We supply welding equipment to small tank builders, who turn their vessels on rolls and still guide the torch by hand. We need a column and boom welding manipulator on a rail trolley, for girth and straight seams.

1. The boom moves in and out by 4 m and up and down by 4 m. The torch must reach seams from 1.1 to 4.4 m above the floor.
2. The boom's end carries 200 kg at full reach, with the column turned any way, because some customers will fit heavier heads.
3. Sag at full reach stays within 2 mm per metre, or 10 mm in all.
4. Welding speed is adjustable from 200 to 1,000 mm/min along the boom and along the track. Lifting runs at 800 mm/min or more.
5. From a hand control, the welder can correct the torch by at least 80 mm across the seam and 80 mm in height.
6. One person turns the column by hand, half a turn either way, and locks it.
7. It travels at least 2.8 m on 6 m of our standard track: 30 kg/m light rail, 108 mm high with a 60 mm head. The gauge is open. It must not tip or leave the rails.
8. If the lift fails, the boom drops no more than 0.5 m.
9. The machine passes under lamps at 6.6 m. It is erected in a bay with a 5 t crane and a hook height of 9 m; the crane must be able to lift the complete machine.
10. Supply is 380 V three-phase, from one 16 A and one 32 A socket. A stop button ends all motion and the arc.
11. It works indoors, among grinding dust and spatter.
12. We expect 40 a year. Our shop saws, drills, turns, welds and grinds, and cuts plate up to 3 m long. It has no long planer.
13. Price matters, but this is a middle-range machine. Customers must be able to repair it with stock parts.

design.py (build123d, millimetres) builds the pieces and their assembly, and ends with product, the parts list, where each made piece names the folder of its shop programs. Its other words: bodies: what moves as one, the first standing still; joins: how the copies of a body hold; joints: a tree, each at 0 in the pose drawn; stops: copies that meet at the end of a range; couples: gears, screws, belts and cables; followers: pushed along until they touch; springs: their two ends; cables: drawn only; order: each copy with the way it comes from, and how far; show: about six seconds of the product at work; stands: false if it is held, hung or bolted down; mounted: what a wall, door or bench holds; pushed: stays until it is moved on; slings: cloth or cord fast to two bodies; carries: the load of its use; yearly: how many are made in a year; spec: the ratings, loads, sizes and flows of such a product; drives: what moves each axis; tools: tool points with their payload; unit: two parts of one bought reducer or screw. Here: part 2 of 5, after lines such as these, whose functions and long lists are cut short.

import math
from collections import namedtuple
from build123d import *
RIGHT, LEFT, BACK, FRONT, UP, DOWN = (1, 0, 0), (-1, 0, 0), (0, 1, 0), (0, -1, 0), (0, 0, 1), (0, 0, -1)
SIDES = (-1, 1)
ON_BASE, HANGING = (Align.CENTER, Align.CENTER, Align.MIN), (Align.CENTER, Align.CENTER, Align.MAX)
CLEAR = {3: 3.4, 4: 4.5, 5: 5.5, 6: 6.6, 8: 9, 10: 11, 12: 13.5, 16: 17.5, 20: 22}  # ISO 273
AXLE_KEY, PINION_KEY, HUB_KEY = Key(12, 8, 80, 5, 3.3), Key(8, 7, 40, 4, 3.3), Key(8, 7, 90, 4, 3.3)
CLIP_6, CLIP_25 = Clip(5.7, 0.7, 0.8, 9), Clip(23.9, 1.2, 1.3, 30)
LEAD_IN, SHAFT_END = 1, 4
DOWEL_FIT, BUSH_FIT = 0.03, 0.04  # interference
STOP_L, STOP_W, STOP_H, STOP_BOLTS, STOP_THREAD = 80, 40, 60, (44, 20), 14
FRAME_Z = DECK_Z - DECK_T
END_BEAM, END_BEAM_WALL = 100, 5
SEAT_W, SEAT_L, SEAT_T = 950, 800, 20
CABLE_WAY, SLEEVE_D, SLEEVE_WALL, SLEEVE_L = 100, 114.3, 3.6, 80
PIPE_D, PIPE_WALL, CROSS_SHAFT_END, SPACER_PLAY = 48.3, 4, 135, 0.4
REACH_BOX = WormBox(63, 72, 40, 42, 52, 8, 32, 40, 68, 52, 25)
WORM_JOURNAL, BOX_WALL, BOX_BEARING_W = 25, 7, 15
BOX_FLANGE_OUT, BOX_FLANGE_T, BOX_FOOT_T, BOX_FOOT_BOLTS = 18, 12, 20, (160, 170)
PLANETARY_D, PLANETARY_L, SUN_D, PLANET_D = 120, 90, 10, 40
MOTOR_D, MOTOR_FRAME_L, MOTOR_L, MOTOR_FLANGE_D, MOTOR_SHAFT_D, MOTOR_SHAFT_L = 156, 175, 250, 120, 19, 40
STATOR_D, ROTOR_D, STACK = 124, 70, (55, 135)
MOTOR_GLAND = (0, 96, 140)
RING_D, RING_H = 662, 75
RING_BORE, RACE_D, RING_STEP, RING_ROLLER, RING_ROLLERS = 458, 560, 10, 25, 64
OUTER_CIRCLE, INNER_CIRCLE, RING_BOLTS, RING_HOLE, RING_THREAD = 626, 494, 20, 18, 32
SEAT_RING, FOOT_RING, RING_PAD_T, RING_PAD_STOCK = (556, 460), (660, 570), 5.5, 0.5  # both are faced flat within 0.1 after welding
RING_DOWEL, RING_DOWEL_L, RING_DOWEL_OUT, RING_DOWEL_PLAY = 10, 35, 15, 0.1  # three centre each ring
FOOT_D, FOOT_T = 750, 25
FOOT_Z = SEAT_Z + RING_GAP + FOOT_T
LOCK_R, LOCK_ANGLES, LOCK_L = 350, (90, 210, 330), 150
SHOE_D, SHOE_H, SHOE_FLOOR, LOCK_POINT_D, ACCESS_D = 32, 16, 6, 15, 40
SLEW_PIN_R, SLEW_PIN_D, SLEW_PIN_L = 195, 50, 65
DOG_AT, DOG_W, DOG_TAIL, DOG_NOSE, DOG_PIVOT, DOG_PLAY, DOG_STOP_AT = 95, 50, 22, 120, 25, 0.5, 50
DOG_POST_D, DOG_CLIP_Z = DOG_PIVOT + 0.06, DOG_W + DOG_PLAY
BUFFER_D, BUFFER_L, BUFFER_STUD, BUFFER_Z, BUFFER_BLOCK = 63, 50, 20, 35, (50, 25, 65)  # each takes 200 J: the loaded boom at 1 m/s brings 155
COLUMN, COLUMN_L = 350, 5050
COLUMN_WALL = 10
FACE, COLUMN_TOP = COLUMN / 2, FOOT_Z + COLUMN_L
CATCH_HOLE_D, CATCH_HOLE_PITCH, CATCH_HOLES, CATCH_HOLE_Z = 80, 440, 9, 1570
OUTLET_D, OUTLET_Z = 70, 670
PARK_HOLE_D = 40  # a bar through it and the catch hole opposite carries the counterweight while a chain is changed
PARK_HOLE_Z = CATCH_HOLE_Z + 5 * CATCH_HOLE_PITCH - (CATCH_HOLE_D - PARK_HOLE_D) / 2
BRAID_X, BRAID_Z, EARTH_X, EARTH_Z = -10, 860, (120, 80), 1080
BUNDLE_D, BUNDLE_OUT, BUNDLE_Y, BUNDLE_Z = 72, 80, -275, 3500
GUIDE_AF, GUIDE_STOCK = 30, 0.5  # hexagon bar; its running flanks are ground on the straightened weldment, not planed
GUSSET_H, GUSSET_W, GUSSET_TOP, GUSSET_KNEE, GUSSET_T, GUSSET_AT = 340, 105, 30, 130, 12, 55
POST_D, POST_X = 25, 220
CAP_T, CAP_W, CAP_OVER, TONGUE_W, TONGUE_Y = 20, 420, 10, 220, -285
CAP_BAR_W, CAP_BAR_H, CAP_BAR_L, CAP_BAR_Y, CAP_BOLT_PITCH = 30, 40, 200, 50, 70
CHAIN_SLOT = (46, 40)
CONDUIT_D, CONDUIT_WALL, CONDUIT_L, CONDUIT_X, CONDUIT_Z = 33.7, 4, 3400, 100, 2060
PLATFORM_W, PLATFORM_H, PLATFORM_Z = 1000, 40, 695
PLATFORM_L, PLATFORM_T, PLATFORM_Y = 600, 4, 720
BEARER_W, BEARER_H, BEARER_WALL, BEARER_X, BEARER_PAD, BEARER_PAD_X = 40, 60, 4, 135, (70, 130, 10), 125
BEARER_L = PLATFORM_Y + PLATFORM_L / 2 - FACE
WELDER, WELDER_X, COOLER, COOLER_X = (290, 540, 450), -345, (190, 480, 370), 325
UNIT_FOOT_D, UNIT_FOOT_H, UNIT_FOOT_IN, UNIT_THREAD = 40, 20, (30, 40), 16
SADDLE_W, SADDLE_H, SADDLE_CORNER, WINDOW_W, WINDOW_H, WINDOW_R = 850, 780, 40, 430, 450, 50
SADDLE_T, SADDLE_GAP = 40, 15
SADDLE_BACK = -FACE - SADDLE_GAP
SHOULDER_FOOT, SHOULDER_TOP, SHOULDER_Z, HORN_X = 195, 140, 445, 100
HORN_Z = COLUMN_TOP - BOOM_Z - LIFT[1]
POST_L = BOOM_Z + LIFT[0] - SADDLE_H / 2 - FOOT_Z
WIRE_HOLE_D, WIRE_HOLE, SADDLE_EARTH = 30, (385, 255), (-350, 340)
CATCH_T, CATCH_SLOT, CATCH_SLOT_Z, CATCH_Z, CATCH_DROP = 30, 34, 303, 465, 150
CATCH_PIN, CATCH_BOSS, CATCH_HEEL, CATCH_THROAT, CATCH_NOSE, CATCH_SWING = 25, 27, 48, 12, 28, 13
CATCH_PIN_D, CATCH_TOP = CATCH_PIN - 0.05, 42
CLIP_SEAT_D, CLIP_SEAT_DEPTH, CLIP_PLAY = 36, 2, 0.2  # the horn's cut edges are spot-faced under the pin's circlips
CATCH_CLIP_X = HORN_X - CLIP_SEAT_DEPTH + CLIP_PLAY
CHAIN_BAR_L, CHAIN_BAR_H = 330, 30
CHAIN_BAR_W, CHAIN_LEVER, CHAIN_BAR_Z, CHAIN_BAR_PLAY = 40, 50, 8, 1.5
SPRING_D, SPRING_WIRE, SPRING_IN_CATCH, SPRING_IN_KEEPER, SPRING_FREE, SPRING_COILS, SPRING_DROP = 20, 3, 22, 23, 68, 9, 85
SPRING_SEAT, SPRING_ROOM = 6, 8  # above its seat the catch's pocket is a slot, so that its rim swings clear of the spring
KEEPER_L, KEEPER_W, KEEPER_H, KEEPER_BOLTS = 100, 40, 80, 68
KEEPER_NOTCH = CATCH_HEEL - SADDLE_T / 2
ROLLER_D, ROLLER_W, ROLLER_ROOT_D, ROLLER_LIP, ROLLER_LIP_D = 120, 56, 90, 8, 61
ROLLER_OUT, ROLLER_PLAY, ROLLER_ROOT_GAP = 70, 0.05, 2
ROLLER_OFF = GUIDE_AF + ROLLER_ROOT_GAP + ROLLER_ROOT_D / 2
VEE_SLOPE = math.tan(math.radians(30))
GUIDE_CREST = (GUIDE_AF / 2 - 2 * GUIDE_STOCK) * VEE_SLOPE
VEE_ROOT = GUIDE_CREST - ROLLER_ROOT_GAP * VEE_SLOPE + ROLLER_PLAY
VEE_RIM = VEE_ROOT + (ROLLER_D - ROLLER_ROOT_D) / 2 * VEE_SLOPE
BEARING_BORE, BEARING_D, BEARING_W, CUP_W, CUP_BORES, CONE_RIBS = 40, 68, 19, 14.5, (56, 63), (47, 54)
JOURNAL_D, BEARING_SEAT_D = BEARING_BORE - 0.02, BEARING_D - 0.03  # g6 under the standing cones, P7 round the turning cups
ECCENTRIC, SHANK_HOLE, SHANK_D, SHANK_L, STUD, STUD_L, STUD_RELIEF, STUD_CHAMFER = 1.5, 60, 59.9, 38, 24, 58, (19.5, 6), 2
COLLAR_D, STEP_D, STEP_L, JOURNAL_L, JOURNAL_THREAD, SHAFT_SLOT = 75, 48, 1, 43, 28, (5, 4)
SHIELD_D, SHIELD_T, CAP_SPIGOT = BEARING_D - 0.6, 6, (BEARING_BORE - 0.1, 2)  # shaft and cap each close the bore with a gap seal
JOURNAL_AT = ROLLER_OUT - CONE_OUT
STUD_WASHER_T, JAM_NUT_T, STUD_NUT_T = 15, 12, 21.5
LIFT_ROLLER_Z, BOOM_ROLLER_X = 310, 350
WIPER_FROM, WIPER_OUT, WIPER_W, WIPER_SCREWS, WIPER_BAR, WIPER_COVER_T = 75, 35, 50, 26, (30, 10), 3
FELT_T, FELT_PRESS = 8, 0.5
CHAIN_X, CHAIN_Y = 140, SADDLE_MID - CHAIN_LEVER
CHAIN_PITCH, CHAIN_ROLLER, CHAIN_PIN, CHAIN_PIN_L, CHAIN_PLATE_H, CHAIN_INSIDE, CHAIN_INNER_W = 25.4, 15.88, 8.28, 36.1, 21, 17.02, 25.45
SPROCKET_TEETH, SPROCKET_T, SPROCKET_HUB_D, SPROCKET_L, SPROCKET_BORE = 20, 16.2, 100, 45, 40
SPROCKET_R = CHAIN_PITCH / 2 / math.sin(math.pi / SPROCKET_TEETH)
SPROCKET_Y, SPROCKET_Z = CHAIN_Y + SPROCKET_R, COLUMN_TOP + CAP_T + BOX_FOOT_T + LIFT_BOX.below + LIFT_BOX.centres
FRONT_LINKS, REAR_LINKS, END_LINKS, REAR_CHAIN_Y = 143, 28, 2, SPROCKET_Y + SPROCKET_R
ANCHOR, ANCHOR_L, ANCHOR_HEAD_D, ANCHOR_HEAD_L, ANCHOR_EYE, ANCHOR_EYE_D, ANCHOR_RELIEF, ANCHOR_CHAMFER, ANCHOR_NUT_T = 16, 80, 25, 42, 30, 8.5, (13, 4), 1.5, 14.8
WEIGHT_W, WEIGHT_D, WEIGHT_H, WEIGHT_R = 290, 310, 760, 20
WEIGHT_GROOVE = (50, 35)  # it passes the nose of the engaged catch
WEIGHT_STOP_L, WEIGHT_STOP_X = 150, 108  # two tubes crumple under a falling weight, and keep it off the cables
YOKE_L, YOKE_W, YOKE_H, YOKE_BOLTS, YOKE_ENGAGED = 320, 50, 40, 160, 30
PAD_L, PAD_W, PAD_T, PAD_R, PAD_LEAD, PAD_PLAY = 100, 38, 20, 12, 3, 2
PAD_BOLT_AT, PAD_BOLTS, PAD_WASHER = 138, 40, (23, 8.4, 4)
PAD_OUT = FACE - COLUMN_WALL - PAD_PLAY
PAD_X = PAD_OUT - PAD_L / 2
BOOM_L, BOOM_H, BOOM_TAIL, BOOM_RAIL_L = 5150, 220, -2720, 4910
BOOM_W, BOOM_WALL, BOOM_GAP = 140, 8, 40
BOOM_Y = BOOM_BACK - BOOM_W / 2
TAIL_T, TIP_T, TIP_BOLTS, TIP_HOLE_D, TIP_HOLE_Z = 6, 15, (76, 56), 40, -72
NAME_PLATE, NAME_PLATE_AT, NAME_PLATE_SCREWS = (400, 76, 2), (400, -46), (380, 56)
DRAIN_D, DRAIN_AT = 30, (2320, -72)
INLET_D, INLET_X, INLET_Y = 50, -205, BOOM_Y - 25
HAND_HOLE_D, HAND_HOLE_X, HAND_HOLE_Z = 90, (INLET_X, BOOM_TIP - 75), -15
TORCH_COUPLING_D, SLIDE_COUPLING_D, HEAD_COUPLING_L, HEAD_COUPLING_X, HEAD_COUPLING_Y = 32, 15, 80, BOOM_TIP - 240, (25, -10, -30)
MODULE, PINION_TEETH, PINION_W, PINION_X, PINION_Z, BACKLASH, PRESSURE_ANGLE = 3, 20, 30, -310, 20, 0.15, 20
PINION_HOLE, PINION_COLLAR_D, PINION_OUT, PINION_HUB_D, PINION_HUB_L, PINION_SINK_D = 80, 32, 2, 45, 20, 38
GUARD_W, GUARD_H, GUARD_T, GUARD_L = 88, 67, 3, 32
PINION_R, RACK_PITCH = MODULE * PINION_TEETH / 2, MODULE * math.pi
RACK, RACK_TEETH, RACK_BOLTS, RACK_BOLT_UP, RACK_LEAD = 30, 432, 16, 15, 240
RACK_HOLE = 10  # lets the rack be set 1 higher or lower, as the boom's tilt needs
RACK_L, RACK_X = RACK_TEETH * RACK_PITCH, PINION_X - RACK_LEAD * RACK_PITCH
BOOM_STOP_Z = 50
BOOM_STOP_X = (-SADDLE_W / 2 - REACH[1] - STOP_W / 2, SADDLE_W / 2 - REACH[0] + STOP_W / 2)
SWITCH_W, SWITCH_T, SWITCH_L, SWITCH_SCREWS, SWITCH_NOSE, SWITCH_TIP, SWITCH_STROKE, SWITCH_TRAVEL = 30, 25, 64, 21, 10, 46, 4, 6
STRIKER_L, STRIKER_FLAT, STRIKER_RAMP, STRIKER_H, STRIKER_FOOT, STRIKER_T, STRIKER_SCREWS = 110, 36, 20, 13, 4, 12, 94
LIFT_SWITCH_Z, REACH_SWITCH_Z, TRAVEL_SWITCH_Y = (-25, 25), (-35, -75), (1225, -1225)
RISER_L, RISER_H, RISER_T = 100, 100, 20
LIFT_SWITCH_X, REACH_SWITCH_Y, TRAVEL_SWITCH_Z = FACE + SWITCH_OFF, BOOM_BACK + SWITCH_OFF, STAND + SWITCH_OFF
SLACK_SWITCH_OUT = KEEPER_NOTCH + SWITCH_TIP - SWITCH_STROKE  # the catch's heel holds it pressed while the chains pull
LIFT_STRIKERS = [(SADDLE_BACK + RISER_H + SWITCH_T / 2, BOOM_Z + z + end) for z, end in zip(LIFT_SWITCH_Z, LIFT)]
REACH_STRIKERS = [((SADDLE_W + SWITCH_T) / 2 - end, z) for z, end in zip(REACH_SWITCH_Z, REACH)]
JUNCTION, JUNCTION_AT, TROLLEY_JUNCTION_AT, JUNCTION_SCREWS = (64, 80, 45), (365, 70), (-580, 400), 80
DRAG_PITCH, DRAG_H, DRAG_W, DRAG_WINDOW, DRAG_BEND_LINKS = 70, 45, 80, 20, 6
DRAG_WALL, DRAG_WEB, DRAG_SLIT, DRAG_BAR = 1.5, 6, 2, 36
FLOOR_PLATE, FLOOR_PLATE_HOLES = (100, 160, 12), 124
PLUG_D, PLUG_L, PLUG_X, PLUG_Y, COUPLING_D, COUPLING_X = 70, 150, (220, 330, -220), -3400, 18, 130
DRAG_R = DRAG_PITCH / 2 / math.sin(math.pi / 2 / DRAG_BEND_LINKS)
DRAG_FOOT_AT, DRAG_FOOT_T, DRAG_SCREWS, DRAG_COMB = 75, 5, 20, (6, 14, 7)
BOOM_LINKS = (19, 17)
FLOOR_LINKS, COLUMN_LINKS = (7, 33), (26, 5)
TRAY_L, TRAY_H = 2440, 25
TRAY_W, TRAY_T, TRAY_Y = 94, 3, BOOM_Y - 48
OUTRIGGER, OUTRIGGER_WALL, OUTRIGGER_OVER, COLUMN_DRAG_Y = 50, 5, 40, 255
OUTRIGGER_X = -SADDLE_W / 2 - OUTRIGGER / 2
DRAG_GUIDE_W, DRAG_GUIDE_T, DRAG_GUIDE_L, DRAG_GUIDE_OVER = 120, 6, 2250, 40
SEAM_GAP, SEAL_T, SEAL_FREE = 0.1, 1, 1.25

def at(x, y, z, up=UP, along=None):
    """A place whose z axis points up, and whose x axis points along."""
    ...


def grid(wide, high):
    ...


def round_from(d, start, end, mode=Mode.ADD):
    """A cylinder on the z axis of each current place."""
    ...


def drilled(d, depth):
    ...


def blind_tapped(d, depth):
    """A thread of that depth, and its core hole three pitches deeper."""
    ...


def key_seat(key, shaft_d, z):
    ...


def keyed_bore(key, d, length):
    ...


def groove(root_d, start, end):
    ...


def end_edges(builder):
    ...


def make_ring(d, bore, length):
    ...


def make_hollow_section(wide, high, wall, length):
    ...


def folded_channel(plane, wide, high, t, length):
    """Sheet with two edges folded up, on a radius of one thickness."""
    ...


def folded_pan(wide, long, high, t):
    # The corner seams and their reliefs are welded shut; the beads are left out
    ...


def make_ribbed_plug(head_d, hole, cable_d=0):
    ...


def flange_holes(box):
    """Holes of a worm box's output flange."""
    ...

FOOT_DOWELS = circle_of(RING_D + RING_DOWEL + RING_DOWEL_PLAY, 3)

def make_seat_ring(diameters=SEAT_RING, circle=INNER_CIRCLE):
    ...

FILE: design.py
def make_planetary_housing():
    with BuildPart() as housing:
        round_from(PLANETARY_D - 10, 0, PLANETARY_L)
        round_from(PLANETARY_D, 22, 50)  # ring gear
        round_from(MOTOR_FLANGE_D, PLANETARY_L - 10, PLANETARY_L)
        round_from(SUN_D + 2 * PLANET_D + 1, BOX_WALL, PLANETARY_L - BOX_WALL, Mode.SUBTRACT)
        Hole(15)
    return housing.part


def make_planet_carrier():
    with BuildPart() as carrier:
        round_from(2 * PLANET_D, BOX_WALL + 0.1, 25)
        with PolarLocations((SUN_D + PLANET_D) / 2 + 0.1, 3):
            round_from(12, 25, 48)
            round_from(PLANET_D, 27, 45)
        round_from(WORM_JOURNAL, 0, 25, Mode.SUBTRACT)
    return carrier.part


def make_sun_pinion():
    with BuildPart() as sun:
        round_from(SUN_D, 27, 49)
        round_from(28, 49, PLANETARY_L - 2)
        round_from(MOTOR_SHAFT_D, PLANETARY_L - MOTOR_SHAFT_L, PLANETARY_L, Mode.SUBTRACT)
    return sun.part


MOTOR_BEARINGS = ((8, 22), (MOTOR_FRAME_L - 18, MOTOR_FRAME_L - 4))  # 6204


def make_motor_frame():
    with BuildPart() as frame:
        with BuildSketch(Plane.XY.offset(36)):
            Circle(MOTOR_D / 2 - 10)
            with PolarLocations(MOTOR_D / 2 - 6, 24):
                Rectangle(12, 4)
        extrude(amount=MOTOR_FRAME_L - 36)
        round_from(MOTOR_FLANGE_D, 0, 20)
        round_from(MOTOR_D - 8, 20, 36)
        with Locations((0, MOTOR_GLAND[1] - 4, MOTOR_GLAND[2] - 60)):  # terminal box and lid
            Box(84, 56, 84)
            with Locations((0, 28, 0)):
                Box(90, 6, 90)
        with Locations(MOTOR_GLAND):
            round_from(24, -20, 0)
        round_from(STATOR_D, 28, MOTOR_BEARINGS[1][0], Mode.SUBTRACT)
        round_from(47, MOTOR_BEARINGS[0][0], MOTOR_BEARINGS[1][1], Mode.SUBTRACT)
        Hole(10.5)
    return frame.part


def make_motor_stator():
    with BuildPart() as stator:
        round_from(STATOR_D, *STACK)
        round_from(STATOR_D - 14, STACK[0] - 18, STACK[1] + 18)  # end windings
        Hole(ROTOR_D / 2 + 0.3)
        fillet(end_edges(stator), 7)
    return stator.part


def make_motor_bearings():
    with BuildPart() as bearings:
        for seat in MOTOR_BEARINGS:
            round_from(47, *seat)
        Hole(10.05)
    return bearings.part


def make_motor_rotor(braked):
    with BuildPart() as rotor:
        round_from(MOTOR_SHAFT_D, -MOTOR_SHAFT_L, 0)
        round_from(20, 0, MOTOR_L - 8)
        round_from(26, MOTOR_BEARINGS[0][1] + 0.1, MOTOR_BEARINGS[1][0] - 0.1)
        round_from(ROTOR_D, *STACK)
        if braked:
            round_from(76, MOTOR_FRAME_L + 0.2, MOTOR_FRAME_L + 8)  # friction disc
        with Locations((0, 0, MOTOR_L - 18)), PolarLocations(34, 7):  # fan
            Box(54, 3, 20)
    return rotor.part


def make_motor_brake():
    with BuildPart() as brake:
        with Locations((0, 0, MOTOR_FRAME_L)):
            round_from(103, 0, 42)
            round_from(80, 0, 8.2, Mode.SUBTRACT)
        Hole(14)
    return brake.part


def make_motor_cowl():
    with BuildPart() as cowl:
        round_from(MOTOR_D, MOTOR_FRAME_L, MOTOR_L)
        fillet(cowl.edges().sort_by(Axis.Z)[-1], 14)
        offset(amount=-2, openings=cowl.faces().sort_by(Axis.Z)[0])
        with Locations((0, 0, MOTOR_FRAME_L)):
            add(make_ring(MOTOR_D + 3, MOTOR_D - 2, 22))  # clamp band
        with Locations((0, 0, MOTOR_L)), PolarLocations(40, 12):  # air grille
            Box(38, 7, 6, mode=Mode.SUBTRACT)
    return cowl.part


# Slew

def raceway():
    with BuildSketch(Plane.XZ) as section:
        with Locations((RACE_D / 2, RING_H / 2)):
            Rectangle(RING_ROLLER + 0.4, RING_ROLLER + 0.4, rotation=45)
    revolve(section.sketch, Axis.Z, mode=Mode.SUBTRACT)


def make_slewing_inner_ring():
    with BuildPart() as ring:
        add(make_ring(RACE_D - 2, RING_BORE, RING_H - RING_STEP))
        raceway()
        with PolarLocations(INNER_CIRCLE / 2, RING_BOLTS):
            Hole(RING_HOLE / 2)
    return ring.part


def make_slewing_outer_ring():
    with BuildPart() as ring:
        round_from(RING_D, RING_STEP, RING_H)
        with PolarLocations(0, 3), Locations(at(0, 0, RING_H / 2, FRONT)):
            round_from(10, RACE_D / 2, RING_D / 2 + 6)  # grease nipples
        Hole(RACE_D / 2 + 1)
        raceway()
        with Locations((0, 0, RING_H)), PolarLocations(OUTER_CIRCLE / 2, RING_BOLTS):
            drilled(16, RING_THREAD)
    return ring.part


def make_slewing_rollers():
    with BuildPart() as rollers:
        for k, s in enumerate(SIDES):
            with Locations((0, 0, RING_H / 2)), PolarLocations(RACE_D / 2, RING_ROLLERS // 2, k * 360 / RING_ROLLERS):
                Cylinder(RING_ROLLER / 2, RING_ROLLER - 1, rotation=(0, s * 45, 0))
    return rollers.part


def make_foot_flange():
    with BuildPart() as foot:
        add(make_ring(FOOT_D, CABLE_WAY, FOOT_T))
        with PolarLocations(OUTER_CIRCLE / 2, RING_BOLTS):
            Hole(CLEAR[16] / 2)
        with PolarLocations(LOCK_R, len(LOCK_ANGLES), LOCK_ANGLES[0]):
            Hole(20 / 2)
        with Locations((-INNER_CIRCLE / 2, 0)):  # as the column turns, a socket reaches each of the inner ring's screws through it
            Hole(ACCESS_D / 2)
        with Locations(*FOOT_DOWELS):
            Hole((RING_DOWEL - DOWEL_FIT) / 2)
    return foot.part


def make_foot_ring():
    return make_seat_ring(FOOT_RING, OUTER_CIRCLE)


def make_lock_screw():
    with BuildPart() as screw:
        round_from(LOCK_POINT_D, SHOE_FLOOR, SHOE_H + 2)
        round_from(20, SHOE_H + 2, LOCK_L)
        round_from(28, LOCK_L, LOCK_L + 32)
        chamfer(end_edges(screw), LEAD_IN)
        with Locations(at(0, 0, LOCK_L + 18, BACK)):
            Cylinder(6, 100)  # tommy bar
    return screw.part


def make_lock_shoe():
    with BuildPart() as shoe:
        round_from(SHOE_D, 0, SHOE_H)
        chamfer(shoe.edges().sort_by(Axis.Z)[-1], LEAD_IN)
        round_from(LOCK_POINT_D + 0.1, SHOE_FLOOR, SHOE_H, Mode.SUBTRACT)
    return shoe.part


def make_slew_pin():
    return make_ring(SLEW_PIN_D, 0, SLEW_PIN_L)


def make_slew_dog():
    """The pin throws it over against a buffer, so that the column makes a full half turn each way."""
    with BuildPart() as dog:
        with Locations((0, (DOG_NOSE - DOG_TAIL) / 2)):
            Box(DOG_W, DOG_NOSE + DOG_TAIL, DOG_W, align=ON_BASE)
        Hole((DOG_PIVOT + DOG_PLAY) / 2)
    return dog.part


def make_dog_post():
    with BuildPart() as post:
        round_from(DOG_POST_D, -SEAT_T, DOG_CLIP_Z + SHAFT_END)
        chamfer(end_edges(post), LEAD_IN)
        groove(CLIP_25.groove_d, DOG_CLIP_Z, DOG_CLIP_Z + CLIP_25.groove_w)
    return post.part


def make_slew_buffer():
    with BuildPart() as buffer:
        round_from(BUFFER_D, 0, BUFFER_L)
        fillet(buffer.edges().sort_by(Axis.Z)[-1], 10)
        round_from(10, -BUFFER_STUD, 0)
    return buffer.part


def make_buffer_block():
    wide, thick, high = BUFFER_BLOCK
    with BuildPart() as block:
        with Locations((high / 2 - BUFFER_Z, 0)):
            Box(high, wide, thick, align=HANGING)
        Hole(10 / 2)
    return block.part


# Column

def make_column():
    with BuildPart() as column:
        add(make_hollow_section(COLUMN, COLUMN, COLUMN_WALL, COLUMN_L))
        with Locations(*[at(0, -FACE, CATCH_HOLE_Z - FOOT_Z + k * CATCH_HOLE_PITCH, FRONT) for k in range(CATCH_HOLES)]):
            drilled(CATCH_HOLE_D, COLUMN_WALL)
        with Locations(at(0, FACE, OUTLET_Z - FOOT_Z, BACK)):
            drilled(OUTLET_D, COLUMN_WALL)
        with Locations(at(0, FACE, PARK_HOLE_Z - FOOT_Z, BACK)):
            drilled(PARK_HOLE_D, COLUMN_WALL)
        with Locations(*[at(x, FACE, z - FOOT_Z, BACK) for x, z in ((BRAID_X, BRAID_Z), (0, BUNDLE_Z), *[(x, EARTH_Z) for x in EARTH_X])]):
            drilled(6, COLUMN_WALL)
        with Locations(*[at(FACE, y, z - FOOT_Z, RIGHT, UP) for y, z in LIFT_STRIKERS]), GridLocations(STRIKER_SCREWS, 0, 2, 1):
            drilled(4, COLUMN_WALL)
    return column.part


def make_column_rail(length=COLUMN_L):
    """It is welded on by its flat at -y. The rollers run on the two flanks toward +y, and its sloping end leads them in."""
    with BuildPart() as rail:
        with BuildSketch():
            RegularPolygon(GUIDE_AF / 2, 6, major_radius=False)
            with PolarLocations(GUIDE_AF / 2, 2, 30, 240):
                Rectangle(2 * GUIDE_STOCK, GUIDE_AF, mode=Mode.SUBTRACT)
        extrude(amount=length)
        split(bisect_by=Plane((0, 0, length - GUIDE_AF / 2), z_dir=(0, 1, 1)), keep=Keep.BOTTOM)
    return rail.part


def make_gusset():
    snipe = 12  # clears the column's weld
    with BuildPart() as gusset:
        with BuildSketch():
            Polygon((snipe, 0), (GUSSET_W, 0), (GUSSET_W, GUSSET_KNEE), (GUSSET_TOP, GUSSET_H), (0, GUSSET_H), (0, snipe), align=None)
        extrude(amount=GUSSET_T / 2, both=True)
    return gusset.part


def make_stop_post():
    return make_ring(POST_D, 0, POST_L)


def make_weight_stop():
    return make_hollow_section(END_BEAM, END_BEAM, END_BEAM_WALL, WEIGHT_STOP_L)


def make_cap_bar():
    with BuildPart() as bar:
        Box(CAP_BAR_L, CAP_BAR_W, CAP_BAR_H, align=HANGING)
        with GridLocations(CAP_BOLT_PITCH, 0, 3, 1):
            Hole(12 / 2)
    return bar.part


CAP_BOLTS = [(s * (FACE + CAP_BAR_W / 2), CAP_BAR_Y + k * CAP_BOLT_PITCH) for s in SIDES for k in (-1, 0, 1)]
LIFT_BOX_BOLTS = [(x, SPROCKET_Y + y) for y, x in grid(*BOX_FOOT_BOLTS)]


def make_cap_plate():
    with BuildPart() as cap:
        with BuildSketch() as outline:
            Rectangle(CAP_W, COLUMN + 2 * CAP_OVER)
            Rectangle(TONGUE_W, -TONGUE_Y, align=(Align.CENTER, Align.MAX))  # carries the gearbox and stops the saddle
            with Locations(*[(s * CHAIN_X, REAR_CHAIN_Y) for s in SIDES]):
                Rectangle(*CHAIN_SLOT, mode=Mode.SUBTRACT)
            fillet(outline.vertices(), 10)
        extrude(amount=CAP_T)
        with Locations(*CAP_BOLTS):
            Hole(CLEAR[12] / 2)
        with Locations(*LIFT_BOX_BOLTS):
            Hole(12 / 2)
    return cap.part


def make_striker():
    with BuildPart() as striker:
        with BuildSketch():
            Polygon((0, 0), (STRIKER_L / 2, 0), (STRIKER_L / 2, STRIKER_FOOT), (STRIKER_FLAT / 2 + STRIKER_RAMP, STRIKER_FOOT), (STRIKER_FLAT / 2, STRIKER_H), (0, STRIKER_H), align=None)
            mirror(about=Plane.YZ)
        extrude(amount=STRIKER_T / 2, both=True)
        with Locations(at(0, STRIKER_FOOT, 0, BACK)), GridLocations(STRIKER_SCREWS, 0, 2, 1):
            Hole(CLEAR[4] / 2)
    return striker.part


def make_conduit():
    return make_ring(CONDUIT_D, CONDUIT_D - 2 * CONDUIT_WALL, CONDUIT_L)


def make_conduit_cap():
    return make_ribbed_plug(CONDUIT_D, CONDUIT_D - 2 * CONDUIT_WALL, 12)


def make_bearer_pad():
    with BuildPart() as pad:
        with BuildSketch():
            RectangleRounded(*BEARER_PAD[:2], 10, align=(Align.CENTER, Align.MAX))
        extrude(amount=BEARER_PAD[2])
    return pad.part


def make_platform_bearer():
    return make_hollow_section(BEARER_W, BEARER_H, BEARER_WALL, BEARER_L)


def unit_feet(wide, long):
    return grid(wide - 2 * UNIT_FOOT_IN[0], long - 2 * UNIT_FOOT_IN[1])


UNIT_BOLTS = [(middle + x, y) for unit, middle in ((WELDER, WELDER_X), (COOLER, COOLER_X)) for x, y in unit_feet(*unit[:2])]


def make_platform():
    with BuildPart() as platform:
        folded_pan(PLATFORM_W, PLATFORM_L, PLATFORM_H, PLATFORM_T)
        with Locations(*UNIT_BOLTS):
            Hole(CLEAR[8] / 2)
    return platform.part


def make_welding_unit(wide, long, high):
    """The case of the power source or of its cooler, on four tapped feet, with louvres."""
    with BuildPart() as case:
        with Locations((0, 0, UNIT_FOOT_H)):
            Box(wide, long, high - UNIT_FOOT_H, align=ON_BASE)
        fillet(case.edges().filter_by(Axis.Y).group_by(Axis.Z)[-1], 12)
        with Locations(*unit_feet(wide, long)):
            round_from(UNIT_FOOT_D, 0, UNIT_FOOT_H)
            round_from(8, 0, UNIT_THREAD, Mode.SUBTRACT)
        with Locations(*[(0, s * long / 2, 60 + 22 * k) for s in SIDES for k in range(6)]):
            Box(wide - 60, 8, 8, mode=Mode.SUBTRACT)
        with Locations(at(0, long / 2, high - 60, BACK)), GridLocations(wide / 3, 0, 2, 1):
            round_from(30, 0, 16)  # knobs
    return case.part


# Lift

def make_sprocket():
    seat = CHAIN_ROLLER / 2 + 0.1
    with BuildPart() as sprocket:
        with BuildSketch():
            Circle(SPROCKET_R + 6)
            with PolarLocations(SPROCKET_R, SPROCKET_TEETH):
                Circle(seat, mode=Mode.SUBTRACT)
                Polygon((-3, 0.6 - seat), (8, -seat - 4), (8, seat + 4), (-3, seat - 0.6), align=None, mode=Mode.SUBTRACT)
        extrude(amount=SPROCKET_T / 2, both=True)
        round_from(SPROCKET_HUB_D, SPROCKET_T / 2 - SPROCKET_L, 0)
        keyed_bore(AXLE_KEY, SPROCKET_BORE, SPROCKET_L)
    return sprocket.part


def make_chain_link(outer):
    inside, wide = (CHAIN_INNER_W + 0.1, CHAIN_INNER_W + 6.3) if outer else (CHAIN_INSIDE, CHAIN_INNER_W)
    with BuildPart() as link:
        with BuildSketch(Plane.XY.offset(inside / 2), Plane.XY.offset(-wide / 2)):
            with Locations((CHAIN_PITCH / 2, 0)):
                SlotCenterToCenter(CHAIN_PITCH, CHAIN_PLATE_H)
        extrude(amount=(wide - inside) / 2)
        with Locations((0, 0), (CHAIN_PITCH, 0)):
            if outer:
                Cylinder(CHAIN_PIN / 2, CHAIN_PIN_L)
            else:
                Cylinder(CHAIN_ROLLER / 2, inside)
                Hole(CHAIN_PIN / 2 + 0.05)
    return link.part.solid()


def make_lift_chain(count, outer_first, turn=0):
    links = [make_chain_link(outer_first), make_chain_link(not outer_first)]
    return Part(Compound([links[k % 2].moved(place) for k, place in enumerate(link_places(Location(), count, CHAIN_PITCH, turn))]).wrapped)


def make_chain_anchor():
    with BuildPart() as anchor:
        round_from(ANCHOR, -ANCHOR_L, 0)
        round_from(ANCHOR_HEAD_D, 0, ANCHOR_HEAD_L)
        chamfer(end_edges(anchor), ANCHOR_CHAMFER)
        groove(ANCHOR_RELIEF[0], -ANCHOR_RELIEF[1], 0)
        with Locations(at(0, 0, ANCHOR_EYE, RIGHT)):
            Hole(ANCHOR_EYE_D / 2)
    return anchor.part


def make_counterweight():
    with BuildPart() as weight:
        with BuildSketch():
            RectangleRounded(WEIGHT_W, WEIGHT_D, WEIGHT_R)
            with Locations((0, -WEIGHT_D / 2)):
                Rectangle(*WEIGHT_GROOVE, align=(Align.CENTER, Align.MIN), mode=Mode.SUBTRACT)
        extrude(amount=WEIGHT_H / 2, both=True)
        with Locations((0, REAR_CHAIN_Y, WEIGHT_H / 2)), GridLocations(YOKE_BOLTS, 0, 2, 1):
            blind_tapped(20, 45)
        with Locations(at(0, 0, WEIGHT_H / 2), at(0, 0, -WEIGHT_H / 2, DOWN)), GridLocations(2 * PAD_X, 2 * PAD_BOLT_AT, 2, 2), GridLocations(PAD_BOLTS, 0, 2, 1):
            blind_tapped(8, 18)
    return weight.part


def make_weight_yoke():
    with BuildPart() as yoke:
        Box(YOKE_L, YOKE_W, YOKE_H, align=HANGING)
        with GridLocations(YOKE_BOLTS, 0, 2, 1):
            Hole(CLEAR[20] / 2)
        with GridLocations(2 * CHAIN_X, 0, 2, 1):
            Hole(ANCHOR / 2)
    return yoke.part


def make_guide_pad():
    with BuildPart() as pad:
        with BuildSketch():
            with Locations((0, PAD_OUT - PAD_BOLT_AT - PAD_W / 2)):
                RectangleRounded(PAD_L, PAD_W, PAD_R)
        extrude(amount=PAD_T)
        chamfer(pad.edges().group_by(Axis.Z)[-1], PAD_LEAD)
        with GridLocations(PAD_BOLTS, 0, 2, 1):
            Hole(CLEAR[8] / 2)
    return pad.part


# Saddle

LIFT_ROLLERS = grid(COLUMN + 2 * ROLLER_OFF, 2 * LIFT_ROLLER_Z)
BOOM_ROLLERS = grid(2 * BOOM_ROLLER_X, BOOM_H + 2 * ROLLER_OFF)


def make_saddle():
    edge, top = SADDLE_W / 2, SADDLE_H / 2
    with BuildPart() as saddle:
        with BuildSketch() as outline:
            Rectangle(SADDLE_W, SADDLE_H)
            chamfer([v for v in outline.vertices() if v.X > 0 or v.Y < 0], SADDLE_CORNER)
            Polygon((-SHOULDER_FOOT, top), (SHOULDER_FOOT, top), (SHOULDER_TOP, SHOULDER_Z), (-SHOULDER_TOP, SHOULDER_Z), align=None)
            Rectangle(2 * HORN_X, HORN_Z, align=(Align.CENTER, Align.MIN))
            with Locations((0, CATCH_SLOT_Z)):
                RectangleRounded(CATCH_SLOT, top, 6, align=(Align.CENTER, Align.MIN), mode=Mode.SUBTRACT)
            RectangleRounded(WINDOW_W, WINDOW_H, WINDOW_R, mode=Mode.SUBTRACT)
        extrude(amount=SADDLE_T)
        with Locations(*[(x, z + ECCENTRIC) for x, z in LIFT_ROLLERS], *[(x + ECCENTRIC, z) for x, z in BOOM_ROLLERS]):
            Hole(SHANK_HOLE / 2)
        with Locations((PINION_X, PINION_Z)):
            Hole(PINION_HOLE / 2)
            with Locations(*[(y, x) for x, y in flange_holes(REACH_BOX)]):
                Hole(10 / 2)
        with Locations((0, CATCH_Z - SPRING_DROP)), GridLocations(KEEPER_BOLTS, 0, 2, 1):
            Hole(10 / 2)
        with Locations((0, WIRE_HOLE[1])), GridLocations(2 * WIRE_HOLE[0], 0, 2, 1):
            Hole(WIRE_HOLE_D / 2)
        with Locations(at(0, CATCH_Z, SADDLE_T / 2, RIGHT)):
            Hole(CATCH_PIN / 2)
        with Locations(*[at(s * HORN_X, CATCH_Z, SADDLE_T / 2, (s, 0, 0)) for s in SIDES]):
            drilled(CLIP_SEAT_D, CLIP_SEAT_DEPTH)
        with Locations(*[at(edge, z, SADDLE_BACK - REACH_SWITCH_Y, RIGHT) for z in REACH_SWITCH_Z]), GridLocations(SWITCH_SCREWS, 0, 2, 1):
            blind_tapped(4, 12)
        with Locations(at(*JUNCTION_AT, 0, DOWN)), GridLocations(JUNCTION_SCREWS, 0, 2, 1):
            blind_tapped(4, 12)
        with Locations(at(*SADDLE_EARTH, 0, DOWN)):
            blind_tapped(6, 12)
    return saddle.part


def make_pinion_guard():
    with BuildPart() as guard:
        folded_channel(Plane.YZ, GUARD_W, GUARD_H, GUARD_T, GUARD_L)
    return guard.part


def make_switch_riser():
    with BuildPart() as riser:
        Box(RISER_L, RISER_T, RISER_H, align=HANGING)
        with Locations(*[(z, 0) for z in LIFT_SWITCH_Z]), GridLocations(SWITCH_SCREWS, 0, 2, 1):
            blind_tapped(4, 12)
    return riser.part


def make_outrigger():
    span = COLUMN_DRAG_Y - TRAY_Y
    with BuildPart() as arm:
        add(make_hollow_section(OUTRIGGER, OUTRIGGER, OUTRIGGER_WALL, span + 2 * OUTRIGGER_OVER))
        with Locations(at(OUTRIGGER / 2, 0, OUTRIGGER_OVER, RIGHT), at(0, OUTRIGGER / 2, OUTRIGGER_OVER + span, BACK)), GridLocations(DRAG_SCREWS, 0, 2, 1):
            drilled(5, 2 * OUTRIGGER_WALL)
    return arm.part


def make_catch():
    """The chains pull its jaw up and hold its nose clear of the column."""
    jaw, chin = -CHAIN_LEVER - CHAIN_BAR_W / 2, CHAIN_BAR_Z - CHAIN_BAR_H
    with BuildPart() as catch:
        with BuildSketch():
            Polygon((0, CATCH_BOSS), (-CATCH_BOSS, CATCH_TOP), (jaw, CATCH_TOP), (jaw, chin), (-CATCH_HEEL, chin - 10), (-CATCH_HEEL, -CATCH_DROP), (CATCH_NOSE, -CATCH_DROP),
                    (CATCH_NOSE, 20 - CATCH_DROP), (CATCH_THROAT, 40 - CATCH_DROP), (CATCH_THROAT, 0), align=None)
            Circle(CATCH_BOSS)
            with Locations((-CHAIN_LEVER, CHAIN_BAR_Z - CHAIN_BAR_PLAY / 2)):
                Rectangle(CHAIN_BAR_W, CHAIN_BAR_H + CHAIN_BAR_PLAY, mode=Mode.SUBTRACT)
        extrude(amount=CATCH_T / 2, both=True)
        Hole(CATCH_PIN / 2 + 0.25)
        with Locations(at(-CATCH_HEEL, -SPRING_DROP, 0, LEFT)):
            drilled(SPRING_D + 2, SPRING_IN_CATCH)
        with BuildSketch(Plane.YZ.offset(-CATCH_HEEL)):
            with Locations((SPRING_ROOM / 2 - SPRING_DROP, 0)):
                SlotCenterToCenter(SPRING_ROOM, SPRING_D + 2)
        extrude(amount=SPRING_IN_CATCH - SPRING_SEAT, mode=Mode.SUBTRACT)
    return catch.part


def make_catch_pin():
    with BuildPart() as pin:
        Cylinder(CATCH_PIN_D / 2, 2 * (CATCH_CLIP_X + SHAFT_END))
        chamfer(end_edges(pin), LEAD_IN)
        for s in SIDES:
            groove(CLIP_25.groove_d, s * CATCH_CLIP_X, s * (CATCH_CLIP_X + CLIP_25.groove_w))
    return pin.part


def make_chain_bar():
    with BuildPart() as bar:
        Box(CHAIN_BAR_L, CHAIN_BAR_W, CHAIN_BAR_H)
        with GridLocations(2 * CHAIN_X, 0, 2, 1):
            Hole(CLEAR[ANCHOR] / 2)
    return bar.part


def make_catch_keeper():
    with BuildPart() as keeper:
        Box(KEEPER_L, KEEPER_W, KEEPER_H, align=HANGING)
        Box(CATCH_SLOT + 2, KEEPER_W, KEEPER_NOTCH, align=HANGING, mode=Mode.SUBTRACT)
        drilled(SPRING_D + 2, KEEPER_NOTCH + SPRING_IN_KEEPER)
        with GridLocations(KEEPER_BOLTS, 0, 2, 1):
            Hole(CLEAR[10] / 2)
        with Locations(at(0, KEEPER_W / 2, -SLACK_SWITCH_OUT, BACK)), GridLocations(SWITCH_SCREWS, 0, 2, 1):
            blind_tapped(4, 12)
    return keeper.part


def make_catch_spring():
    return make_ring(SPRING_D, SPRING_D - 2 * SPRING_WIRE, SPRING_IN_CATCH + SPRING_IN_KEEPER)


def make_vee_roller():
    rim, root, side = ROLLER_D / 2, ROLLER_ROOT_D / 2, ROLLER_W / 2
    with BuildPart() as roller:
        with BuildSketch(Plane.XZ):
            Polygon((0, -side), (rim, -side), (rim, -VEE_RIM), (root, -VEE_ROOT), (root, VEE_ROOT), (rim, VEE_RIM), (rim, side), (0, side), align=None)
        revolve(axis=Axis.Z)
        Hole(ROLLER_LIP_D / 2)
        for s in SIDES:
            round_from(BEARING_SEAT_D, s * ROLLER_LIP / 2, s * side, Mode.SUBTRACT)
        chamfer(end_edges(roller), LEAD_IN)
    return roller.part


def make_roller_shaft():
    end = -SHANK_L - STUD_L
    with BuildPart() as shaft:
        round_from(COLLAR_D, 0, JOURNAL_AT - STEP_L - SHIELD_T)
        round_from(SHIELD_D, 0, JOURNAL_AT - STEP_L)
        round_from(STEP_D, 0, JOURNAL_AT)
        round_from(JOURNAL_D, 0, JOURNAL_AT + JOURNAL_L)
        chamfer(shaft.edges().sort_by(Axis.Z)[-1], LEAD_IN)
        with Locations((0, 0, JOURNAL_AT + JOURNAL_L)):
            blind_tapped(16, JOURNAL_THREAD)
        with Locations((ECCENTRIC, 0)):
            round_from(SHANK_D, -SHANK_L, 0)
            chamfer(shaft.edges().sort_by(Axis.Z)[0], LEAD_IN)
            round_from(STUD_RELIEF[0], end, 0)
            round_from(STUD, end, -SHANK_L - STUD_RELIEF[1])
            chamfer(shaft.edges().sort_by(Axis.Z)[0], STUD_CHAMFER)
        with Locations((ECCENTRIC, 0, end)):  # the slot sets the eccentric and shows its throw
            Box(2 * STUD, *SHAFT_SLOT, align=ON_BASE, mode=Mode.SUBTRACT)
    return shaft.part

def make_roller_cap():
    with BuildPart() as cap:
        round_from(CAP_SPIGOT[0], -CAP_SPIGOT[1], 0)
        round_from(STEP_D, 0, STEP_L)
        round_from(SHIELD_D, STEP_L, STEP_L + SHIELD_T)
        Hole(CLEAR[16] / 2)
    return cap.part


def make_cone_spacer():
    """It is ground to the length that leaves the two bearings 0.03 of end play."""
    return make_ring(PIPE_D, PIPE_D - 2 * PIPE_WALL, ROLLER_LIP)


def make_stud_washer():
    return make_ring(COLLAR_D, STUD + 1, STUD_WASHER_T)


def make_roller_bearing_inner():
    with BuildPart() as ring:
        Cone(*[d / 2 - 0.05 for d in CUP_BORES], CUP_W, align=ON_BASE)  # row of rollers
        round_from(BEARING_D, 0, 1, Mode.SUBTRACT)
        round_from(CONE_RIBS[0], 0, CUP_W)
        round_from(CONE_RIBS[1], CUP_W, BEARING_W)
        Hole(BEARING_BORE / 2)
    return ring.part


def make_roller_bearing_outer():
    with BuildPart() as ring:
        round_from(BEARING_D, 0, CUP_W)
        Cone(*[d / 2 for d in CUP_BORES], CUP_W, align=ON_BASE, mode=Mode.SUBTRACT)
    return ring.part


def make_wiper_bracket():
    """z counts from the rail's middle, away from the saddle."""
    with BuildPart() as bracket:
        with Locations((0, 0, -ROLLER_OUT)):
            Box(*WIPER_BAR, ROLLER_OUT + WIPER_W / 2, align=ON_BASE)
        with Locations(at(0, 0, 0, BACK)), GridLocations(0, WIPER_SCREWS, 1, 2):
            Hole(6 / 2)
    return bracket.part


def make_wiper_felt():
    """x counts from the rail's middle toward its crest."""
    crest = GUIDE_CREST - FELT_PRESS
    mouth = crest + GUIDE_AF / 2 * VEE_SLOPE
    with BuildPart() as felt:
        with BuildSketch():
            Rectangle(WIPER_OUT + WIPER_BAR[0] / 2, WIPER_W, align=(Align.MIN, Align.CENTER))
            Polygon((0, -mouth), (GUIDE_AF / 2, -crest), (GUIDE_AF / 2, crest), (0, mouth), align=None, mode=Mode.SUBTRACT)
        extrude(amount=FELT_T)
        with Locations((WIPER_OUT, 0)), GridLocations(0, WIPER_SCREWS, 1, 2):
            Hole(CLEAR[6] / 2)
    return felt.part


def make_wiper_cover():
    with BuildPart() as cover:
        with BuildSketch():
            RectangleRounded(WIPER_BAR[0], WIPER_W, 3)
        extrude(amount=WIPER_COVER_T)
        with GridLocations(0, WIPER_SCREWS, 1, 2):
            Hole(CLEAR[6] / 2)
    return cover.part


def make_pinion():
    base = PINION_R * math.cos(math.radians(PRESSURE_ANGLE))
    root, tip = PINION_R - 1.25 * MODULE, PINION_R + MODULE

    def involute(r):
        return math.tan(math.acos(base / r)) - math.acos(base / r)

    def flank(r, s):
        half = (RACK_PITCH / 2 - BACKLASH) / 2 / PINION_R + involute(PINION_R) - involute(max(r, base))
        return r * math.cos(half), s * r * math.sin(half)

    with BuildSketch() as tooth:
        with BuildLine():
            for s in SIDES:
                Spline([flank(base + (tip - base) * (k / 5) ** 2, s) for k in range(6)])
            ThreePointArc(flank(tip, -1), (tip, 0), flank(tip, 1))
            Polyline(flank(base, 1), flank(root - 1, 1), flank(root - 1, -1), flank(base, -1))
        make_face()
    with BuildPart() as pinion:
        with BuildSketch():
            Circle(root)
            with PolarLocations(0, PINION_TEETH):
                add(tooth.sketch)
        extrude(amount=PINION_W, dir=UP)
        round_from(PINION_HUB_D, -PINION_HUB_L, 0)
        Hole(REACH_BOX.bore / 2)
        chamfer(pinion.edges().group_by(Axis.Z)[0], LEAD_IN)
        round_from(PINION_SINK_D, PINION_W - SHAFT_END, PINION_W, Mode.SUBTRACT)  # for the circlip and the shaft's end
        keyed_bore(PINION_KEY, REACH_BOX.bore, PINION_W)
    return pinion.part


PINION_AT, PINION_SEAT_L = SADDLE_T + PINION_OUT - PINION_HUB_L, PINION_HUB_L + PINION_W - SHAFT_END
PINION_SHAFT_KEYS = {PINION_KEY: PINION_AT + PINION_SEAT_L / 2, HUB_KEY: -BOX_FLANGE_OUT - REACH_BOX.hub}
PINION_SHAFT_CLIPS = (PINION_AT + PINION_SEAT_L, -BOX_FLANGE_OUT - 2 * REACH_BOX.hub)
PINION_SHAFT_D = REACH_BOX.bore - 0.02


def make_pinion_shaft():
    """z counts from the saddle's back."""
    front, rear = PINION_SHAFT_CLIPS
    with BuildPart() as shaft:
        round_from(PINION_SHAFT_D, rear - SHAFT_END, front + SHAFT_END)
        chamfer(end_edges(shaft), LEAD_IN)
        round_from(PINION_COLLAR_D, -BOX_FLANGE_OUT, PINION_AT)
        groove(CLIP_25.groove_d, front, front + CLIP_25.groove_w)
        groove(CLIP_25.groove_d, rear - CLIP_25.groove_w, rear)
        for key, z in PINION_SHAFT_KEYS.items():
            key_seat(key, REACH_BOX.bore, z)
    return shaft.part


def make_limit_switch():
    """It lies on z = 0, with its plunger along x."""
    with BuildPart() as switch:
        with BuildSketch():
            with Locations((SWITCH_NOSE - SWITCH_L / 2, 0)):
                RectangleRounded(SWITCH_L, SWITCH_W, 3)
            with GridLocations(0, SWITCH_SCREWS, 1, 2):
                Circle(CLEAR[4] / 2, mode=Mode.SUBTRACT)
        extrude(amount=SWITCH_T)
        with Locations(at(0, 0, SWITCH_T / 2, RIGHT)):
            round_from(18, SWITCH_NOSE, SWITCH_NOSE + 16)
            round_from(14, -SWITCH_L, SWITCH_NOSE - SWITCH_L)  # gland
            Box(8.1, 8.1, SWITCH_TIP, align=ON_BASE, mode=Mode.SUBTRACT)
    return switch.part


def make_switch_plunger():
    with BuildPart() as plunger:
        with Locations((SWITCH_TIP / 2, 0)):
            Box(SWITCH_TIP - 12, 8, 8)
        with Locations((SWITCH_TIP - 6, 0)):
            Cylinder(6, 5)  # roller
    return plunger.part


def make_junction_box():
    with BuildPart() as box:
        with BuildSketch():
            RectangleRounded(*JUNCTION[:2], 6)
        extrude(amount=JUNCTION[2])
        with BuildSketch():
            SlotCenterToCenter(JUNCTION_SCREWS, 14)
        extrude(amount=3)
        with GridLocations(JUNCTION_SCREWS, 0, 2, 1):
            Hole(CLEAR[4] / 2)
    return box.part


# Drag chains

Drag = namedtuple("Drag", "start first bend second end")
FLOOR_RISE = math.degrees(math.asin((FRAME_Z - END_BEAM - FLOOR_PLATE[2] - DRAG_H - 2 * DRAG_R) / (FLOOR_LINKS[1] * DRAG_PITCH)))


def drag_places(bend, links, rise=0, flip=0):
    """A foot, a straight run along x, a half turn toward y, the run back, and the other foot."""
    first = bend * Pos(-links[0] * DRAG_PITCH, 0)
    second = bend * Pos(0, 2 * DRAG_R) * Rot(0, 0, 180 - rise)
    return Drag(first * Rot(0, 180, 0), first, bend, second, second * Pos(links[1] * DRAG_PITCH, 0) * Rot(0, 0, rise) * Rot(flip, 0, 0))


def link_places(place, count, pitch, turn=0):
    """Links end to end along x; with turn, each bends so many degrees further toward y."""
    places = [place * Rot(0, 0, turn / 2)]
    while len(places) < count:
        places.append(places[-1] * Pos(pitch, 0) * Rot(0, 0, turn))
    return places


def make_drag_link():
    end, edge = (DRAG_PITCH - DRAG_SLIT) / 2, DRAG_H / 2
    notch = edge * math.tan(math.pi / 2 / DRAG_BEND_LINKS)
    with BuildPart() as link:
        with BuildSketch():
            with Locations((DRAG_PITCH / 2, 0)):
                Polygon((-end, -edge), (end, -edge), (end, 0), (end - notch, edge), (notch - end, edge), (-end, 0), align=None)
                Circle(DRAG_WINDOW / 2, mode=Mode.SUBTRACT)
            Circle(DRAG_WEB / 2)
        extrude(amount=DRAG_W / 2, both=True)
        Box(2 * DRAG_PITCH, DRAG_H - 2 * DRAG_WALL, DRAG_W - 2 * DRAG_WALL, mode=Mode.SUBTRACT)
        with Locations((0, 0), (DRAG_PITCH, 0)):
            Box(DRAG_PITCH - DRAG_BAR, DRAG_H, DRAG_W - 2 * DRAG_WALL, mode=Mode.SUBTRACT)
    return link.part


def make_drag_foot():
    start, end, edge = DRAG_SLIT / 2, DRAG_FOOT_AT + DRAG_SCREWS - 2, DRAG_H / 2
    with BuildPart() as foot:
        with BuildSketch():
            Polygon((start, -edge), (end, -edge), (end, DRAG_FOOT_T - edge), (edge, edge), (start, edge), align=None)
            Circle(DRAG_WEB / 2 + 1)
        extrude(amount=DRAG_W / 2, both=True)
        with Locations((0, DRAG_FOOT_T)):
            Box(2 * end, DRAG_H, DRAG_W - 2 * DRAG_WALL, mode=Mode.SUBTRACT)
        with Locations(at(DRAG_FOOT_AT, 0, 0, BACK)), GridLocations(DRAG_SCREWS, 0, 2, 1):
            Hole(CLEAR[5] / 2)
        with Locations(at(DRAG_FOOT_AT / 2, -edge, 0, BACK)), GridLocations(0, DRAG_W / 8, 1, DRAG_COMB[2]):
            Box(2 * DRAG_COMB[0], *DRAG_COMB[:2], align=ON_BASE)  # each cable is tied to this comb; the ties are left out
    return foot.part


def make_drag_chain(links, rise=0, flip=0):
    drag, link, foot = drag_places(Location(), links, rise, flip), make_drag_link(), make_drag_foot()
    with BuildPart() as chain:
        with Locations(*link_places(drag.first, links[0], DRAG_PITCH), *link_places(drag.bend, DRAG_BEND_LINKS, DRAG_PITCH, 180 / DRAG_BEND_LINKS),
                       *link_places(drag.second, links[1], DRAG_PITCH)):
            add(link)
        with Locations(drag.start, drag.end):
            add(foot)
    return chain.part


def make_floor_plate():
    with BuildPart() as plate:
        with BuildSketch():
            RectangleRounded(*FLOOR_PLATE[:2], 10)
        extrude(amount=FLOOR_PLATE[2])
        with GridLocations(DRAG_SCREWS, 0, 2, 1):
            Hole(5 / 2)
        with GridLocations(0, FLOOR_PLATE_HOLES, 1, 2):  # for M12 floor anchors
            Hole(CLEAR[12] / 2)
    return plate.part


def make_mains_plug(shroud_d, pin_circle, pin_d):
    with BuildPart() as plug:
        round_from(34, 0, 25)  # cord grip
        with Locations((0, 0, 25)):
            Cone(22, 30, 70, align=ON_BASE)
        round_from(PLUG_D, 95, 105)
        round_from(shroud_d, 105, PLUG_L)
        round_from(shroud_d - 5, 108, PLUG_L, Mode.SUBTRACT)
        with PolarLocations(pin_circle / 2, 5):
            round_from(pin_d, 108, PLUG_L - 4)
    return plug.part


def make_gas_coupling():
    with BuildPart() as coupling:
        round_from(12, 0, 20)  # hose ferrule
        round_from(COUPLING_D, 20, 50)
        chamfer(end_edges(coupling), LEAD_IN)
        Hole(2.5)
    return coupling.part


def make_work_clamp():
    with BuildPart() as clamp:
        round_from(26, 0, 45)  # cable lug
        with Locations(at(0, 0, 70, BACK)):
            Cylinder(32, PLUG_D)
            with Locations((0, 0, PLUG_D / 2)):
                Box(12, 56, 20, align=ON_BASE)
    return clamp.part


def make_drag_guide():
    with BuildPart() as guide:
        with BuildSketch():
            with Locations((FACE - COLUMN_DRAG_Y, DRAG_GUIDE_OVER)):
                Rectangle(DRAG_GUIDE_W, DRAG_GUIDE_L, align=(Align.MIN, Align.MAX))
        extrude(amount=DRAG_GUIDE_T)
        with GridLocations(0, DRAG_SCREWS, 1, 2):
            Hole(5 / 2)
    return guide.part


# Boom

BOOM_DRAG_X = OUTRIGGER_X + (BOOM_LINKS[0] - BOOM_LINKS[1]) * DRAG_PITCH
RACK_BOLT_X = [RACK_X + (k + 0.5) * RACK_L / RACK_BOLTS for k in range(RACK_BOLTS)]
RACK_BOLT_Z = PINION_Z + PINION_R + RACK_BOLT_UP


def make_boom():
    """z runs from the tail to the tip, x toward the saddle and y up."""
    wall = 2 * BOOM_WALL
    with BuildPart() as boom:
        add(make_hollow_section(BOOM_W, BOOM_H, BOOM_WALL, BOOM_L))
        with Locations(*[at(BOOM_W / 2, RACK_BOLT_Z, x - BOOM_TAIL, RIGHT) for x in RACK_BOLT_X]):
            drilled(8, wall)
        with Locations(*[at(BOOM_W / 2, BOOM_STOP_Z, x - BOOM_TAIL, RIGHT) for x in BOOM_STOP_X]), GridLocations(*STOP_BOLTS, 2, 2):
            drilled(8, wall)
        with Locations(*[at(BOOM_W / 2, z, x - BOOM_TAIL, RIGHT, UP) for x, z in REACH_STRIKERS]), GridLocations(STRIKER_SCREWS, 0, 2, 1):
            drilled(4, wall)
        with Locations(at(-BOOM_W / 2, NAME_PLATE_AT[1], NAME_PLATE_AT[0] - BOOM_TAIL, LEFT, UP)), GridLocations(*NAME_PLATE_SCREWS, 2, 2):
            drilled(4, wall)
        with Locations(at(TRAY_Y - BOOM_Y, BOOM_H / 2, BOOM_DRAG_X - BOOM_TAIL, BACK, UP)), GridLocations(DRAG_SCREWS, 0, 2, 1):
            drilled(5, wall)
        with Locations(at(INLET_Y - BOOM_Y, BOOM_H / 2, INLET_X - BOOM_TAIL, BACK)):
            drilled(INLET_D, wall)
        with Locations(*[at(BOOM_W / 2, HAND_HOLE_Z, x - BOOM_TAIL, RIGHT) for x in HAND_HOLE_X]):
            drilled(HAND_HOLE_D, wall)
        with Locations(at(-BOOM_W / 2, DRAIN_AT[1], DRAIN_AT[0] - BOOM_TAIL, LEFT)):
            drilled(DRAIN_D, wall)
    return boom.part


def make_boom_rail():
    return make_column_rail(BOOM_RAIL_L)


def make_tail_plate(t=TAIL_T):
    with BuildPart() as plate:
        with BuildSketch():
            RectangleRounded(BOOM_W - BOOM_WALL, BOOM_H - BOOM_WALL, 1.5 * BOOM_WALL)
        extrude(amount=t)
    return plate.part


def make_tip_plate():
    with BuildPart() as plate:
        add(make_tail_plate(TIP_T))
        with GridLocations(*TIP_BOLTS, 2, 2):
            Hole(12 / 2)
        with Locations((0, TIP_HOLE_Z)):
            Hole(TIP_HOLE_D / 2)
    return plate.part


def make_rack():
    """x runs along the pitch line, and the teeth point to -y. It begins and ends in the middle of a gap."""
    slope, half = math.tan(math.radians(PRESSURE_ANGLE)), RACK_PITCH / 4 + BACKLASH / 2
    floor, mouth = half - 1.25 * MODULE * slope, half + MODULE * slope
    with BuildPart() as rack:
        with BuildSketch():
            with Locations((0, -MODULE)):
                Rectangle(RACK_L, RACK, align=Align.MIN)
            with Locations(*[(k * RACK_PITCH, 0) for k in range(RACK_TEETH + 1)]):
                Polygon((-mouth, -MODULE), (mouth, -MODULE), (floor, 1.25 * MODULE), (-floor, 1.25 * MODULE), align=None, mode=Mode.SUBTRACT)
        extrude(amount=RACK)
        with Locations((RACK_L / 2, RACK_BOLT_UP)), GridLocations(RACK_L / RACK_BOLTS, 0, RACK_BOLTS, 1):
            Hole(RACK_HOLE / 2)
        with Locations((RACK_L / 2, 0)):  # two catalogue lengths meet here
            Box(SEAM_GAP, 3 * RACK, 3 * RACK, mode=Mode.SUBTRACT)
    return rack.part


def make_head_coupling(d):
    """A plug in its socket, with their union nut."""
    with BuildPart() as coupling:
        round_from(d - 3, 0, HEAD_COUPLING_L)
        chamfer(end_edges(coupling), 2)
        round_from(d, 0.3 * HEAD_COUPLING_L, 0.7 * HEAD_COUPLING_L)
    return coupling.part


def make_chain_tray():
    with BuildPart() as tray:
        folded_channel(Plane.YZ, TRAY_W, TRAY_H, TRAY_T, TRAY_L)
        with Locations((BOOM_DRAG_X - BOOM_TAIL - TRAY_L / 2, 0)), GridLocations(DRAG_SCREWS, 0, 2, 1):
            Hole(CLEAR[5] / 2)
    return tray.part
